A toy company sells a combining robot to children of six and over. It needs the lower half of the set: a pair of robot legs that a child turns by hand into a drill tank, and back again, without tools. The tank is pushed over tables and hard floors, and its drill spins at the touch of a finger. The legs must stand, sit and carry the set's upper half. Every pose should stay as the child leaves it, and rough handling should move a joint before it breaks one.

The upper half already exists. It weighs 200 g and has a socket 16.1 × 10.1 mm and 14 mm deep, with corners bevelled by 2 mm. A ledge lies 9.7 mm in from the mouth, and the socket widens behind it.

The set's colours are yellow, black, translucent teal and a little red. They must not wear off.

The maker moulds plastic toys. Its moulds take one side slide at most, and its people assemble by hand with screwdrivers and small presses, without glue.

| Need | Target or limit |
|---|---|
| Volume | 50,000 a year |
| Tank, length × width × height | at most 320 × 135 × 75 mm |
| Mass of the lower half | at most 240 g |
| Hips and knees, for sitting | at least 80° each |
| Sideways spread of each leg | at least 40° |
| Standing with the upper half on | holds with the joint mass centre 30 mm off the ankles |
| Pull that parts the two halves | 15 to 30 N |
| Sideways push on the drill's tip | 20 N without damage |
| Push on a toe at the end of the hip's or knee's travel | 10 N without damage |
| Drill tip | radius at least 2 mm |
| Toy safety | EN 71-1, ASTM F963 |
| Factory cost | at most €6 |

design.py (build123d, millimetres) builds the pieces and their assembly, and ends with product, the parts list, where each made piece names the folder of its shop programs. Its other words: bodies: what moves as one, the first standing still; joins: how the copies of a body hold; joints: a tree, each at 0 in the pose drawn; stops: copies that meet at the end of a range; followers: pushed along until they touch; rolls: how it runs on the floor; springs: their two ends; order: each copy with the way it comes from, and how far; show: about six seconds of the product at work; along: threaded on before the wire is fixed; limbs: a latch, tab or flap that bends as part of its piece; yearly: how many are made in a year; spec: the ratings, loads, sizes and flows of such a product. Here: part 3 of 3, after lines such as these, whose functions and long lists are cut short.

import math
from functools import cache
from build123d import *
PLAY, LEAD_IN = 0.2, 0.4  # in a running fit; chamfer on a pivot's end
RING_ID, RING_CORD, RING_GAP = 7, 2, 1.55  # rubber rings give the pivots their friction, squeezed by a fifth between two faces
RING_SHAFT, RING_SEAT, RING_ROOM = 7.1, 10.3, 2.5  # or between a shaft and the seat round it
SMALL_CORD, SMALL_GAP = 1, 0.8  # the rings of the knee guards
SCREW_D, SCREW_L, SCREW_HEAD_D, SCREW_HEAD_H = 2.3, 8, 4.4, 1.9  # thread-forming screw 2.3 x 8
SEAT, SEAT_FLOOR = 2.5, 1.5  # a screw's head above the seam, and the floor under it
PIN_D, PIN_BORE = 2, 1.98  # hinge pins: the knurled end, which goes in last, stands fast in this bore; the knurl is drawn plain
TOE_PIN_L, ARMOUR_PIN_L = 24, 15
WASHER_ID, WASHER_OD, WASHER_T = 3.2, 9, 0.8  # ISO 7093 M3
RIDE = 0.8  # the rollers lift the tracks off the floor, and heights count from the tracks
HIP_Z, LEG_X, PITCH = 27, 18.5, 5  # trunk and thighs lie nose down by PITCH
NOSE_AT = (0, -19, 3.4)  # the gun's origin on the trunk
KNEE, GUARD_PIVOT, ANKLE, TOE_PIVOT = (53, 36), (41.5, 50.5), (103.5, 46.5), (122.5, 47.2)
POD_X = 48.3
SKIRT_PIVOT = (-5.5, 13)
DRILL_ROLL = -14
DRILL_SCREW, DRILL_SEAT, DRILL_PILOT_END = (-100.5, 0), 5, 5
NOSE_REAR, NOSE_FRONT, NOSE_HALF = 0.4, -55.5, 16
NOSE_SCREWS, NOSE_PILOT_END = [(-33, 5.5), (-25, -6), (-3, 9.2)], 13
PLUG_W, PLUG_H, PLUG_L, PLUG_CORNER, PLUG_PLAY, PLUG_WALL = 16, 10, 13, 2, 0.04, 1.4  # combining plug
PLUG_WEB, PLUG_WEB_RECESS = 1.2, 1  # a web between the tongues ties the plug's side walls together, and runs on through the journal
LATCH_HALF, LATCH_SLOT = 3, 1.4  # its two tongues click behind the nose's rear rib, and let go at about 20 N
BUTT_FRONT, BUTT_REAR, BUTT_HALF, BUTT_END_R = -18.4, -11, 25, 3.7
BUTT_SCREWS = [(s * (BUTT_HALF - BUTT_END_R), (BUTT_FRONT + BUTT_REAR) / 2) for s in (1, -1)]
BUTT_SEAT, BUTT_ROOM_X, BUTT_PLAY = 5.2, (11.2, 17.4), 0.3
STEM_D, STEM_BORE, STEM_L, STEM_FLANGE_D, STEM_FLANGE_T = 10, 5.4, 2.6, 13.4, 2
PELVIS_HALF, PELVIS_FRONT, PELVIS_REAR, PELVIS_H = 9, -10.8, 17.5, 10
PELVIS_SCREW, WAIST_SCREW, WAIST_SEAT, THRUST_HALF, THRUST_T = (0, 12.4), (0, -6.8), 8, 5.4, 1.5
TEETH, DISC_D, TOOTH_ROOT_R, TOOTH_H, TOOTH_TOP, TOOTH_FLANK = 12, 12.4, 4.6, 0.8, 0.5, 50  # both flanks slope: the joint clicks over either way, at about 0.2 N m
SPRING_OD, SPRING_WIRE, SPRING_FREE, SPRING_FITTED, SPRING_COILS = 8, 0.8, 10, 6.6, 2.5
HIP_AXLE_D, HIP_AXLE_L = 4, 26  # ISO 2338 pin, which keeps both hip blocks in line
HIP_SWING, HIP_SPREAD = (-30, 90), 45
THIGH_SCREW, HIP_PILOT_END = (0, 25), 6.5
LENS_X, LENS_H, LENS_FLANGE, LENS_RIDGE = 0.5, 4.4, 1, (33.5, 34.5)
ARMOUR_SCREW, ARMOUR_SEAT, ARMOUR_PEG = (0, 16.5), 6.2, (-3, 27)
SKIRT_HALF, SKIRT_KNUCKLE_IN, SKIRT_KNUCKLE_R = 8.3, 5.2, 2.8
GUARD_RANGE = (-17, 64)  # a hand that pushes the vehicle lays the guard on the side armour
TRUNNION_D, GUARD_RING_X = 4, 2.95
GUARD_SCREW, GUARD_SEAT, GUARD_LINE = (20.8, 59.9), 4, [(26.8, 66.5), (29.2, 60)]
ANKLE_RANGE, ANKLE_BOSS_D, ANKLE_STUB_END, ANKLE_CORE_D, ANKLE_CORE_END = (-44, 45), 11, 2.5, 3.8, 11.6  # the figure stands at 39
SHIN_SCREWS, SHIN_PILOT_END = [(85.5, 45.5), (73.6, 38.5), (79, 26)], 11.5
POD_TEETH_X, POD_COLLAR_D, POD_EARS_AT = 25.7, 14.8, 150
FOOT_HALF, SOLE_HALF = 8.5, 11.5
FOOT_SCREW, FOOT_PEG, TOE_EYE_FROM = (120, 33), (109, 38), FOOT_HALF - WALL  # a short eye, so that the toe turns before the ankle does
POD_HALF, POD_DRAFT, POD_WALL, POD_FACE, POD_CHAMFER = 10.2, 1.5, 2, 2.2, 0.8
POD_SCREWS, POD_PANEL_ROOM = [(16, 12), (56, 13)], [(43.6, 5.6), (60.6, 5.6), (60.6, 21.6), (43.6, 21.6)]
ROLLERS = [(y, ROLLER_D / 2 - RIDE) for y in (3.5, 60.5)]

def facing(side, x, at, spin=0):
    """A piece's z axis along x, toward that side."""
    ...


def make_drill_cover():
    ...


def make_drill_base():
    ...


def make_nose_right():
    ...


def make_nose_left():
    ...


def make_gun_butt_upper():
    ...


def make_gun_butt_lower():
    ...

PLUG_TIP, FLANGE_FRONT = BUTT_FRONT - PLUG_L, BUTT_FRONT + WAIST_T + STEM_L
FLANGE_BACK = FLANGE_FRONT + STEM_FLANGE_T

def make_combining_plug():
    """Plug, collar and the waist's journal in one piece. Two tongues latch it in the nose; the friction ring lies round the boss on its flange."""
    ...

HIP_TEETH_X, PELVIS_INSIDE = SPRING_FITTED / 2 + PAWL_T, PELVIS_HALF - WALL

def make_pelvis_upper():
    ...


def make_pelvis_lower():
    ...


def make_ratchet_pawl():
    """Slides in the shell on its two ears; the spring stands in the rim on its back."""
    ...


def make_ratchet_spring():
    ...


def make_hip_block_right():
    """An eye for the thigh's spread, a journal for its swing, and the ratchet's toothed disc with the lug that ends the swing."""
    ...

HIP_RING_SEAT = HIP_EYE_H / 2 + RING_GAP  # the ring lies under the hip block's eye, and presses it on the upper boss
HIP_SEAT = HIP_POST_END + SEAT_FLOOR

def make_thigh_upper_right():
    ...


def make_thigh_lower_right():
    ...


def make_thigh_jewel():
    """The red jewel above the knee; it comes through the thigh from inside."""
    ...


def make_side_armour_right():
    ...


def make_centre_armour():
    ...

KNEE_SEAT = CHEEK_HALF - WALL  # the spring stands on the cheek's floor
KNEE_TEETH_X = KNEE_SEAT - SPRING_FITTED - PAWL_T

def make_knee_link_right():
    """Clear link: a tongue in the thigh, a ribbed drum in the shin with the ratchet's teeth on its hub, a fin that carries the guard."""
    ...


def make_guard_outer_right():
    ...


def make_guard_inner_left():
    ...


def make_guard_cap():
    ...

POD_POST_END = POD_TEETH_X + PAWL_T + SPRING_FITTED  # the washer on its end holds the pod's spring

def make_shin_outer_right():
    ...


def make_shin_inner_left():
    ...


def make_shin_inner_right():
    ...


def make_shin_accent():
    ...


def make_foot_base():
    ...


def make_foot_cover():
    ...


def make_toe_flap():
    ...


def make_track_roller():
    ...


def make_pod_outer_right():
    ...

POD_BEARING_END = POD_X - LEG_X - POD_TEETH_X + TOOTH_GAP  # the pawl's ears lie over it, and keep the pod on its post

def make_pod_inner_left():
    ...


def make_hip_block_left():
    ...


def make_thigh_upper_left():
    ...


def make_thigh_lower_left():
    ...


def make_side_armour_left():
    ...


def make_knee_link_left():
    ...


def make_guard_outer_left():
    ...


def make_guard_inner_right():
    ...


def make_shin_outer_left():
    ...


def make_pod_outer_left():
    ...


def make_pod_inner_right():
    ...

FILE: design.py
# ================================================================ bought pieces
@cache
def make_screw():
    tip, r, head = 1.84, SCREW_D / 2, SCREW_HEAD_D / 2
    with BuildPart() as screw:
        with BuildSketch(Plane.XZ):
            Polygon((0, -SCREW_L), (0.25, -SCREW_L), (r, tip - SCREW_L), (r, 0), (head, 0), (head, 1.1), (1.45, SCREW_HEAD_H), (0, SCREW_HEAD_H), align=None)
        revolve(axis=Axis.Z)
        with BuildSketch(Plane.XY.offset(SCREW_HEAD_H)):
            Rectangle(2.4, 0.55)
            Rectangle(0.55, 2.4)
        extrude(amount=-1, mode=Mode.SUBTRACT)
    return screw.part


def plain_pin(length):
    with BuildPart() as pin:
        Cylinder(PIN_D / 2, length)
        chamfer(pin.edges().filter_by(GeomType.CIRCLE), 0.3)
    return pin.part


@cache
def make_toe_pin():
    return plain_pin(TOE_PIN_L)


def make_armour_pin():
    return plain_pin(ARMOUR_PIN_L)


@cache
def make_hip_axle():
    with BuildPart() as pin:
        Cylinder(HIP_AXLE_D / 2, HIP_AXLE_L, align=(Align.CENTER, Align.CENTER, Align.MIN))
        chamfer(pin.edges().filter_by(GeomType.CIRCLE), LEAD_IN)
    return pin.part


def o_ring(bore, cord):
    with BuildPart() as ring:
        Torus((bore + cord) / 2, cord / 2)
    return ring.part


@cache
def make_friction_ring():
    return o_ring(RING_ID, RING_CORD)


@cache
def make_guard_ring():
    return o_ring(TRUNNION_D, SMALL_CORD)


@cache
def make_pod_washer():
    with BuildPart() as washer:
        with BuildSketch():
            Circle(WASHER_OD / 2)
            Circle(WASHER_ID / 2, mode=Mode.SUBTRACT)
        extrude(amount=WASHER_T)
    return washer.part


# ================================================================ assembly
TRUNK = Pos(0, 0, RIDE + HIP_Z) * Rot(PITCH, 0, 0)
GUN = TRUNK * Pos(NOSE_AT)
DRILL = GUN * Rot(0, DRILL_ROLL, 0)
SIDES = (1, -1)  # the robot's right, then its left
LEG = {side: Pos(side * LEG_X, 0, RIDE) for side in SIDES}
THIGH = {side: TRUNK * Pos(side * LEG_X, 0, 0) for side in SIDES}
TRACK = {side: Pos(side * POD_X, 0, RIDE) for side in SIDES}
UPSIDE_DOWN = Rot(0, 180, 0)

SCREWS = [
    DRILL * facing(1, DRILL_SEAT, DRILL_SCREW),
    *[GUN * facing(-1, -SEAT, at) for at in NOSE_SCREWS],
    *[TRUNK * Pos(*at, BUTT_SEAT) for at in BUTT_SCREWS],
    *[TRUNK * Pos(*at, -seat) * UPSIDE_DOWN for at, seat in ((PELVIS_SCREW, SEAT), (WAIST_SCREW, WAIST_SEAT))],
]
for side in SIDES:
    SCREWS += [THIGH[side] * Pos(side * x, y, z) * UPSIDE_DOWN for (x, y), z in ((ARMOUR_SCREW, ARMOUR_SEAT), ((0, 0), -HIP_SEAT), (THIGH_SCREW, -SEAT))]
    SCREWS += [LEG[side] * facing(-side, -side * GUARD_SEAT, GUARD_SCREW)]
    SCREWS += [LEG[side] * facing(-side, -side * SEAT, at) for at in (KNEE, *SHIN_SCREWS)]
    SCREWS += [LEG[side] * facing(-1, -SEAT, FOOT_SCREW)]
    SCREWS += [LEG[side] * facing(side, side * (POD_POST_END + WASHER_T), KNEE)]
    SCREWS += [TRACK[side] * facing(-side, -side * SEAT, at) for at in POD_SCREWS]
PAWLS = [TRUNK * facing(side, side * HIP_TEETH_X, (0, 0)) for side in SIDES]
PAWLS += [LEG[side] * facing(-side, side * x, KNEE, side * (90 - ears)) for x, ears in ((KNEE_TEETH_X, 0), (POD_TEETH_X, POD_EARS_AT)) for side in SIDES]
SPRINGS = [TRUNK * facing(1, -SPRING_FITTED / 2, (0, 0))] + [LEG[side] * facing(-side, side * x, KNEE) for x in (KNEE_SEAT, POD_POST_END) for side in SIDES]
RINGS = [TRUNK * Pos(0, FLANGE_BACK + RING_GAP / 2, 0) * Rot(90, 0, 0)]
for side in SIDES:
    RINGS += [THIGH[side] * Pos(0, 0, RING_GAP / 2 - HIP_RING_SEAT)]
    RINGS += [LEG[side] * facing(face, face * (FOOT_HALF - RING_ROOM / 2), ANKLE) for face in SIDES]

if __name__ == "__main__":
    assembly = Compound(children=[
        TRUNK * make_pelvis_lower(),  # Pelvis lower-1

        TRUNK * make_pelvis_upper(),  # Pelvis upper-1
        TRUNK * make_combining_plug(),  # Combining plug-1
        TRUNK * make_gun_butt_lower(),  # Gun butt lower-1
        TRUNK * make_gun_butt_upper(),  # Gun butt upper-1
        GUN * make_nose_right(),  # Nose right-1
        GUN * make_nose_left(),  # Nose left-1
        DRILL * make_drill_cover(),  # Drill cover-1
        DRILL * make_drill_base(),  # Drill base-1
        TRUNK * Pos(0, 0, SKIRT_PIVOT[1]) * make_centre_armour(),  # Centre armour-1
        TRUNK * make_hip_block_right(),  # Hip block right-1
        TRUNK * make_hip_block_left(),  # Hip block left-1
        THIGH[1] * make_thigh_upper_right(),  # Thigh upper right-1
        THIGH[1] * make_thigh_lower_right(),  # Thigh lower right-1
        THIGH[-1] * make_thigh_upper_left(),  # Thigh upper left-1
        THIGH[-1] * make_thigh_lower_left(),  # Thigh lower left-1
        *[THIGH[side] * Pos(side * LENS_X, 0, 0) * make_thigh_jewel() for side in SIDES],  # Thigh jewel
        THIGH[1] * make_side_armour_right(),  # Side armour right-1
        THIGH[-1] * make_side_armour_left(),  # Side armour left-1
        LEG[1] * make_knee_link_right(),  # Knee link right-1
        LEG[-1] * make_knee_link_left(),  # Knee link left-1
        LEG[1] * make_guard_outer_right(),  # Guard outer right-1
        LEG[1] * make_guard_inner_right(),  # Guard inner right-1
        LEG[-1] * make_guard_outer_left(),  # Guard outer left-1
        LEG[-1] * make_guard_inner_left(),  # Guard inner left-1
        *[LEG[side] * make_guard_cap() for side in SIDES],  # Guard cap
        LEG[1] * make_shin_outer_right(),  # Shin outer right-1
        LEG[1] * make_shin_inner_right(),  # Shin inner right-1
        LEG[-1] * make_shin_outer_left(),  # Shin outer left-1
        LEG[-1] * make_shin_inner_left(),  # Shin inner left-1
        *[LEG[side] * make_shin_accent() for side in SIDES],  # Shin accent
        *[LEG[side] * make_foot_base() for side in SIDES],  # Foot base
        *[LEG[side] * make_foot_cover() for side in SIDES],  # Foot cover
        *[LEG[side] * make_toe_flap() for side in SIDES],  # Toe flap
        TRACK[1] * make_pod_outer_right(),  # Pod outer right-1
        TRACK[1] * make_pod_inner_right(),  # Pod inner right-1
        TRACK[-1] * make_pod_outer_left(),  # Pod outer left-1
        TRACK[-1] * make_pod_inner_left(),  # Pod inner left-1
        *[TRACK[side] * facing(1, 0, at) * make_track_roller() for side in SIDES for at in ROLLERS],  # Track roller
        *[place * make_ratchet_pawl() for place in PAWLS],  # Ratchet pawl
        *[place * make_ratchet_spring() for place in SPRINGS],  # Ratchet spring
        *[LEG[side] * facing(side, side * POD_POST_END, KNEE) * make_pod_washer() for side in SIDES],  # Pod washer
        *[LEG[side] * facing(1, 0, TOE_PIVOT) * make_toe_pin() for side in SIDES],  # Toe pin
        TRUNK * facing(1, ARMOUR_PIN_L / 2 - SKIRT_HALF + 0.2, SKIRT_PIVOT) * make_armour_pin(),  # Armour pin-1
        TRUNK * facing(1, -HIP_AXLE_L / 2, (0, 0)) * make_hip_axle(),  # Hip axle-1
        *[place * make_friction_ring() for place in RINGS],  # Friction ring
        *[LEG[side] * facing(side, side * GUARD_RING_X, GUARD_PIVOT) * make_guard_ring() for side in SIDES],  # Guard ring
        *[place * make_screw() for place in SCREWS],  # Screw
    ])


YELLOW, BLACK, TEAL, RED, STEEL = "#f7b50c plastic", "#1d1d20 plastic", "#0b86a3 translucent plastic", "#a3121a plastic", "zinc steel"
ACETAL = "acetal (POM)"
MOULDED = [
    ("ABS", YELLOW, ["Nose right", "Nose left", "Centre armour", "Side armour right", "Side armour left", "Guard outer right", "Guard inner right", "Guard outer left", "Guard inner left",
                     "Shin outer right", "Shin inner right", "Shin outer left", "Shin inner left", "Toe flap"]),
    ("ABS", BLACK, ["Pelvis lower", "Pelvis upper", "Gun butt lower", "Gun butt upper", "Thigh upper right", "Thigh lower right", "Thigh upper left", "Thigh lower left",
                    "Foot base", "Foot cover", "Pod outer right", "Pod inner right", "Pod outer left", "Pod inner left"]),
    ("ABS", RED, ["Thigh jewel"]),
    ("PC", TEAL, ["Drill cover", "Drill base", "Knee link right", "Knee link left", "Guard cap", "Shin accent"]),
    (ACETAL, BLACK, ["Combining plug", "Hip block right", "Hip block left", "Ratchet pawl", "Track roller"]),
]
PIECES = {name: {"folder": name.lower().replace(" ", "_"), "material": material, "finish": finish} for material, finish, names in MOULDED for name in names}
PIECES |= {
    "Ratchet spring": {"folder": "ratchet_spring", "material": "spring steel", "finish": "steel"},
    "Screw": {"bought": f"TAPPING {SCREW_D}x{SCREW_L}"},
    "Hip axle": {"bought": f"ISO2338 {HIP_AXLE_D}x{HIP_AXLE_L}"},
    **{name: {"bought": f"ORING {bore}x{cord}", "material": "rubber EPDM"}  # 70 Shore A, fitted dry
       for name, bore, cord in (("Friction ring", RING_ID, RING_CORD), ("Guard ring", TRUNNION_D, SMALL_CORD))},
    "Pod washer": {"bought": "plain washer ISO 7093 3.2 x 9 x 0.8", "material": "mild steel S235", "finish": STEEL, "grams": 0.35},
    **{name: {"bought": f"knurled hinge pin {PIN_D} x {length}", "material": "cold-heading steel C10C", "finish": "nickel", "grams": round(0.025 * length, 2)}
       for name, length in (("Toe pin", TOE_PIN_L), ("Armour pin", ARMOUR_PIN_L))},
}


def point(place, *at):
    return [round(v, 3) for v in (place * Pos(*at)).position]


def way(*direction):
    """A direction of the trunk."""
    return point(Rot(PITCH, 0, 0), *direction)


def put(copies, source=None, travel=40):
    step = {"put": [copies] if isinstance(copies, str) else copies}
    return step | {"from": list(source), "travel": travel} if source else step


def screws(first, count=1):
    return [f"Screw-{first + k}" for k in range(count)]


UP, DOWN, AHEAD, ASTERN = way(0, 0, 1), way(0, 0, -1), way(0, -1, 0), way(0, 1, 0)
RIGHT, LEFT, DRILL_SIDE = [1, 0, 0], [-1, 0, 0], way(*point(Rot(0, DRILL_ROLL, 0), 1, 0, 0))
GUN_OFF = {"nose mount": 60}

BODIES = {  # the hip axle floats in both hip blocks, and is counted with the pelvis
    "pelvis": ["Pelvis lower-1", "Pelvis upper-1", "Ratchet spring-1", "Hip axle-1", *screws(7, 2)],
    "waist": ["Combining plug-1", "Friction ring-1"],
    "gun": ["Nose right-1", "Nose left-1", "Gun butt lower-1", "Gun butt upper-1", *screws(2, 5)],
    "drill": ["Drill cover-1", "Drill base-1", *screws(1)],
    "centre armour": ["Centre armour-1", "Armour pin-1"],
}
JOINTS = [
    {"name": "waist", "type": "hinge", "on": "pelvis", "moves": "waist", "at": point(TRUNK, 0, FLANGE_FRONT - STEM_L / 2, 0), "axis": ASTERN, "after": GUN_OFF, "holds_by": ["Friction ring-1", "Pelvis upper-1"], "lifted": True},
    {"name": "nose mount", "type": "slide", "on": "waist", "moves": "gun", "at": point(TRUNK, 0, BUTT_FRONT, 0), "axis": AHEAD, "range": [0, GUN_OFF["nose mount"]], "comes_out": True,
     "holds_by": ["Combining plug-1", "Nose right-1"]},
    {"name": "drill spin", "type": "hinge", "on": "gun", "moves": "drill", "at": point(GUN, 0, NOSE_FRONT, 0), "axis": AHEAD},
    {"name": "centre armour", "type": "hinge", "on": "pelvis", "moves": "centre armour", "at": point(TRUNK, 0, *SKIRT_PIVOT), "axis": RIGHT, "range": [0, 95], "after": GUN_OFF, "holds_by": ["Armour pin-1", "Pelvis upper-1"]},
]
JOINS = [["Armour pin-1", "Centre armour-1", "press"]]
MEETS = {"centre armour": [["Centre armour-1", "Pelvis upper-1"]] * 2}  # what meets at the low and at the high end of each range
LIMBS = [{"name": f"{name} plug latch", "of": "Combining plug-1", "box": [[-LATCH_HALF - 0.6, PLUG_TIP - 0.1, min(up * PLUG_WEB, up * PLUG_H)], [LATCH_HALF + 0.6, BUTT_FRONT - 0.2, max(up * PLUG_WEB, up * PLUG_H)]],
          "at": point(TRUNK, 0, BUTT_FRONT - 0.2, up * (PLUG_H - PLUG_WALL) / 2), "axis": [up, 0, 0], "range": [0, 4.5]} for name, up in (("upper", 1), ("lower", -1))]
FOLLOWERS = [{"joint": limb["name"], "between": [limb["name"], "Nose right-1"], "toward": -1} for limb in LIMBS]
LEG_GROUPS, LEG_STEPS, WHEELS = [], [], []
SPRING_ENDS = [{"copy": "Ratchet spring-1", "from": ["left hip pawl", point(TRUNK, -SPRING_FITTED / 2, 0, 0)], "to": ["right hip pawl", point(TRUNK, SPRING_FITTED / 2, 0, 0)]}]
UNTIED = 5  # so much spread draws the shins' tab out of its slot

for n, (side, hand) in enumerate(zip(SIDES, ("right", "left")), 1):
    outward, inward = [side, 0, 0], [-side, 0, 0]
    own = lambda name: f"{name} {hand}-1"
    first = 9 + 12 * (n - 1)
    armour_screw, thigh_screws, guard_screw, shin_screws = screws(first), screws(first + 1, 2), screws(first + 3), screws(first + 4, 4)
    foot_screw, post_screw, pod_screws = screws(first + 8), screws(first + 9), screws(first + 10, 2)
    hip_pawl, knee_pawl, pod_pawl = (f"Ratchet pawl-{n + k}" for k in (0, 2, 4))
    knee_spring, pod_spring = (f"Ratchet spring-{n + k}" for k in (1, 3))
    hip_ring, *ankle_rings = (f"Friction ring-{3 * n + k - 1}" for k in range(3))
    rollers = {f"{hand} {end} roller": f"Track roller-{2 * n + k - 1}" for k, end in enumerate(("front", "rear"))}
    BODIES |= {
        f"{hand} hip": [own("Hip block")],
        f"{hand} hip pawl": [hip_pawl],
        f"{hand} thigh": [own("Thigh upper"), own("Thigh lower"), own("Side armour"), own("Knee link"), f"Thigh jewel-{n}", hip_ring, *armour_screw, *thigh_screws],
        f"{hand} guard": [own("Guard outer"), own("Guard inner"), f"Guard cap-{n}", f"Guard ring-{n}", *guard_screw],
        f"{hand} shin": [own("Shin outer"), own("Shin inner"), f"Shin accent-{n}", knee_spring, pod_spring, f"Pod washer-{n}", *shin_screws, *post_screw],
        f"{hand} knee pawl": [knee_pawl],
        f"{hand} pod": [own("Pod outer"), own("Pod inner"), *pod_screws],
        f"{hand} pod pawl": [pod_pawl],
        f"{hand} foot": [f"Foot base-{n}", f"Foot cover-{n}", *ankle_rings, *foot_screw],
        f"{hand} toe": [f"Toe flap-{n}", f"Toe pin-{n}"],
        **{name: [copy] for name, copy in rollers.items()},
    }
    inner_foot, outer_foot = (f"Foot cover-{n}", f"Foot base-{n}")[::side]
    untied, hip, spread_axis = {f"{hand} hip spread": UNTIED}, point(THIGH[side], 0, 0, 0), way(0, 0, -side)
    hinge = lambda name, on, moves, at, axis, limits, holds, **more: {"name": f"{hand} {name}", "type": "hinge", "on": on if on in BODIES else f"{hand} {on}", "moves": f"{hand} {moves}", "at": at, "axis": axis,
                                                                     **({"range": list(limits)} if limits else {}), "holds_by": holds, **more}
    pawl = lambda name, on, at, axis: {"name": f"{hand} {name} pawl", "type": "slide", "on": on, "moves": f"{hand} {name} pawl", "at": at, "axis": axis, "range": [0, TOOTH_H]}
    JOINTS += [
        hinge("hip swing", "pelvis", "hip", point(TRUNK, side * PELVIS_HALF, 0, 0), RIGHT, HIP_SWING, [hip_pawl, own("Hip block")], after=GUN_OFF | untied, lifted=True),
        hinge("hip spread", "hip", "thigh", hip, spread_axis, (0, HIP_SPREAD), [hip_ring, own("Hip block")], lifted=True),
        hinge("knee", "thigh", "shin", point(LEG[side], 0, *KNEE), LEFT, (0, 90), [knee_pawl, own("Knee link")], after=untied, lifted=True),
        hinge("knee guard", "thigh", "guard", point(LEG[side], 0, *GUARD_PIVOT), LEFT, GUARD_RANGE, [f"Guard ring-{n}", own("Knee link")]),
        hinge("pod swivel", "shin", "pod", point(TRACK[side], -side * (POD_HALF + POD_BEARING_END) / 2, *KNEE), LEFT, None, [pod_pawl, own("Shin outer")], lifted=True),
        hinge("ankle", "shin", "foot", point(LEG[side], 0, *ANKLE), RIGHT, ANKLE_RANGE, [ankle_rings[n - 1], own("Shin outer")]),
        hinge("toe flap", "foot", "toe", point(LEG[side], 0, *TOE_PIVOT), RIGHT, (0, 100), [f"Toe pin-{n}", f"Foot base-{n}"]),
        pawl("hip", "pelvis", point(TRUNK, side * HIP_TEETH_X, 0, 0), inward),
        pawl("knee", f"{hand} shin", point(LEG[side], side * KNEE_TEETH_X, *KNEE), outward),
        pawl("pod", f"{hand} pod", point(LEG[side], side * POD_TEETH_X, *KNEE), outward),
        *[{"name": name, "type": "hinge", "on": f"{hand} pod", "moves": name, "at": point(TRACK[side], 0, *at), "axis": RIGHT} for name, at in zip(rollers, ROLLERS)],
    ]
    WHEELS += [list(pair) for pair in rollers.items()]
    MEETS |= {
        f"{hand} hip swing": [[own("Hip block"), "Pelvis lower-1"], [own("Hip block"), "Pelvis upper-1"]],
        f"{hand} hip spread": [[own("Thigh upper"), own("Hip block")]] * 2,
        f"{hand} knee": [[own("Shin outer"), own("Knee link")], [own("Shin outer"), own("Thigh lower")]],
        f"{hand} knee guard": [[own("Guard inner"), own("Side armour")], [f"Guard cap-{n}", own("Knee link")]],
        f"{hand} ankle": [[inner_foot, own("Shin inner")], [outer_foot, own("Shin outer")]],
        f"{hand} toe flap": [[f"Toe flap-{n}", outer_foot]] * 2,
    }
    JOINS += [[f"Toe pin-{n}", f"Toe flap-{n}", "press"], [own("Knee link"), own("Thigh lower"), "press"]]
    FOLLOWERS += [{"joint": f"{hand} {name} pawl", "between": [copy, own(teeth)], "toward": -1} for name, copy, teeth in (("hip", hip_pawl, "Hip block"), ("knee", knee_pawl, "Knee link"), ("pod", pod_pawl, "Shin outer"))]
    SPRING_ENDS += [{"copy": copy, "from": [f"{hand} shin", point(LEG[side], side * seat, *KNEE)], "to": [f"{hand} {name} pawl", point(LEG[side], side * (seat - SPRING_FITTED), *KNEE)]}
                    for name, copy, seat in (("knee", knee_spring, KNEE_SEAT), ("pod", pod_spring, POD_POST_END))]
    LEG_GROUPS += [
        {"group": f"{hand} foot", "steps": [put(f"Foot base-{n}"), put(f"Foot cover-{n}", LEFT), put(foot_screw, LEFT), put(ankle_rings[0], RIGHT), put(ankle_rings[1], LEFT),
                                            put(f"Toe flap-{n}", [0, 0, 1]), put(f"Toe pin-{n}", LEFT)]},
        {"group": f"{hand} guard half", "steps": [put(own("Guard outer")), put(f"Guard ring-{n}", inward)]},
        {"group": f"{hand} thigh", "steps": [
            put(own("Thigh upper")), put(own("Side armour"), UP), put(armour_screw, DOWN), put(f"Thigh jewel-{n}", DOWN), {"put": [own("Knee link")], "path": [way(0, 0, -2.5), way(0, 40, 0)]},
            put(f"@{hand} guard half", outward), put(f"Guard cap-{n}", inward), put(own("Guard inner"), inward), put(guard_screw, inward)]},
        {"group": f"{hand} leg", "steps": [
            put(own("Shin outer")), put(knee_spring, inward), put(knee_pawl, inward), put(f"@{hand} thigh", inward, 50), put(f"@{hand} foot", inward), put(f"Shin accent-{n}", inward),
            put(own("Shin inner"), inward), put(shin_screws, inward), put(own("Pod inner"), outward), put(pod_pawl, outward), put(pod_spring, outward), put(f"Pod washer-{n}", outward), put(post_screw, outward),
            put(list(rollers.values()), outward), put(own("Pod outer"), outward), put(pod_screws, inward, 60)]},
    ]
    tie_in = {"turn": {"at": hip, "axis": spread_axis, "angle": UNTIED}} if n > 1 else {}
    LEG_STEPS += [put(f"@{hand} leg", UP, 80) | tie_in, put(hip_ring, DOWN), put(own("Thigh lower"), DOWN), put(thigh_screws, DOWN)]

ORDER = [
    {"group": "drill", "steps": [put("Drill base-1"), put("Drill cover-1", DRILL_SIDE), put(screws(1), DRILL_SIDE)]},
    {"group": "butt", "steps": [put("Gun butt lower-1"), put("Gun butt upper-1", UP), put(screws(5, 2), UP)]},
    {"group": "gun", "steps": [put("Nose right-1"), put("@drill", LEFT), put("@butt", LEFT, 60), put("Nose left-1", LEFT), put(screws(2, 3), LEFT)]},
    *LEG_GROUPS,
    {"group": "plug", "steps": [put("Combining plug-1"), put("Friction ring-1", ASTERN)]},
    {"group": "belly", "steps": [put("Pelvis upper-1"), put("Centre armour-1", UP), put("Armour pin-1", LEFT)]},
    {"group": "hips", "steps": [put("Hip block right-1"), *[put(copy, LEFT) for copy in ("Hip axle-1", "Ratchet pawl-1", "Ratchet spring-1", "Ratchet pawl-2", "Hip block left-1")]]},
    put("@belly"), put("@hips", DOWN), put("@plug", DOWN), put("Pelvis lower-1", DOWN), put(screws(7, 2), DOWN),
    *LEG_STEPS,
    put("@gun", AHEAD, 60),
]


def both(**moves):
    return {f"{hand} {name.replace('_', ' ')}": value for name, value in moves.items() for hand in ("right", "left")}


SHOW = [
    {"move": {"roll": 80, "drill spin": 1080}, "seconds": 1.4, "steady": True},
    {"move": GUN_OFF | both(hip_spread=UNTIED, knee_guard=60, toe_flap=90), "seconds": 0.7},
    {"move": {"waist": 90, "centre armour": 65} | both(pod_swivel=180, ankle=39), "seconds": 0.8},
    {"move": {"waist": 0} | both(hip_swing=90, hip_spread=25, knee=90), "seconds": 1},
    {"move": {"centre armour": 0} | both(hip_swing=0, hip_spread=UNTIED, knee=0), "seconds": 0.9},
    {"move": both(pod_swivel=0, ankle=0, knee_guard=0, toe_flap=0), "seconds": 0.7},
    {"move": {"nose mount": 0} | both(hip_spread=0), "seconds": 0.6},
]

product = {
    "name": "Transforming drill tank robot toy",
    "yearly": 50000,
    "pieces": PIECES,
    "bodies": BODIES,
    "joins": JOINS,
    "joints": JOINTS,
    "stops": [{"joint": joint["name"], "at": end, "between": pair} for joint in JOINTS for end, pair in zip(joint.get("range", []), MEETS.get(joint["name"], []))],
    "limbs": LIMBS,
    "followers": FOLLOWERS,
    "springs": SPRING_ENDS,
    "rolls": {"along": [0, -1, 0], "wheels": WHEELS},
    "order": ORDER,
    "show": SHOW,
    "spec": {"grams": 215},
}
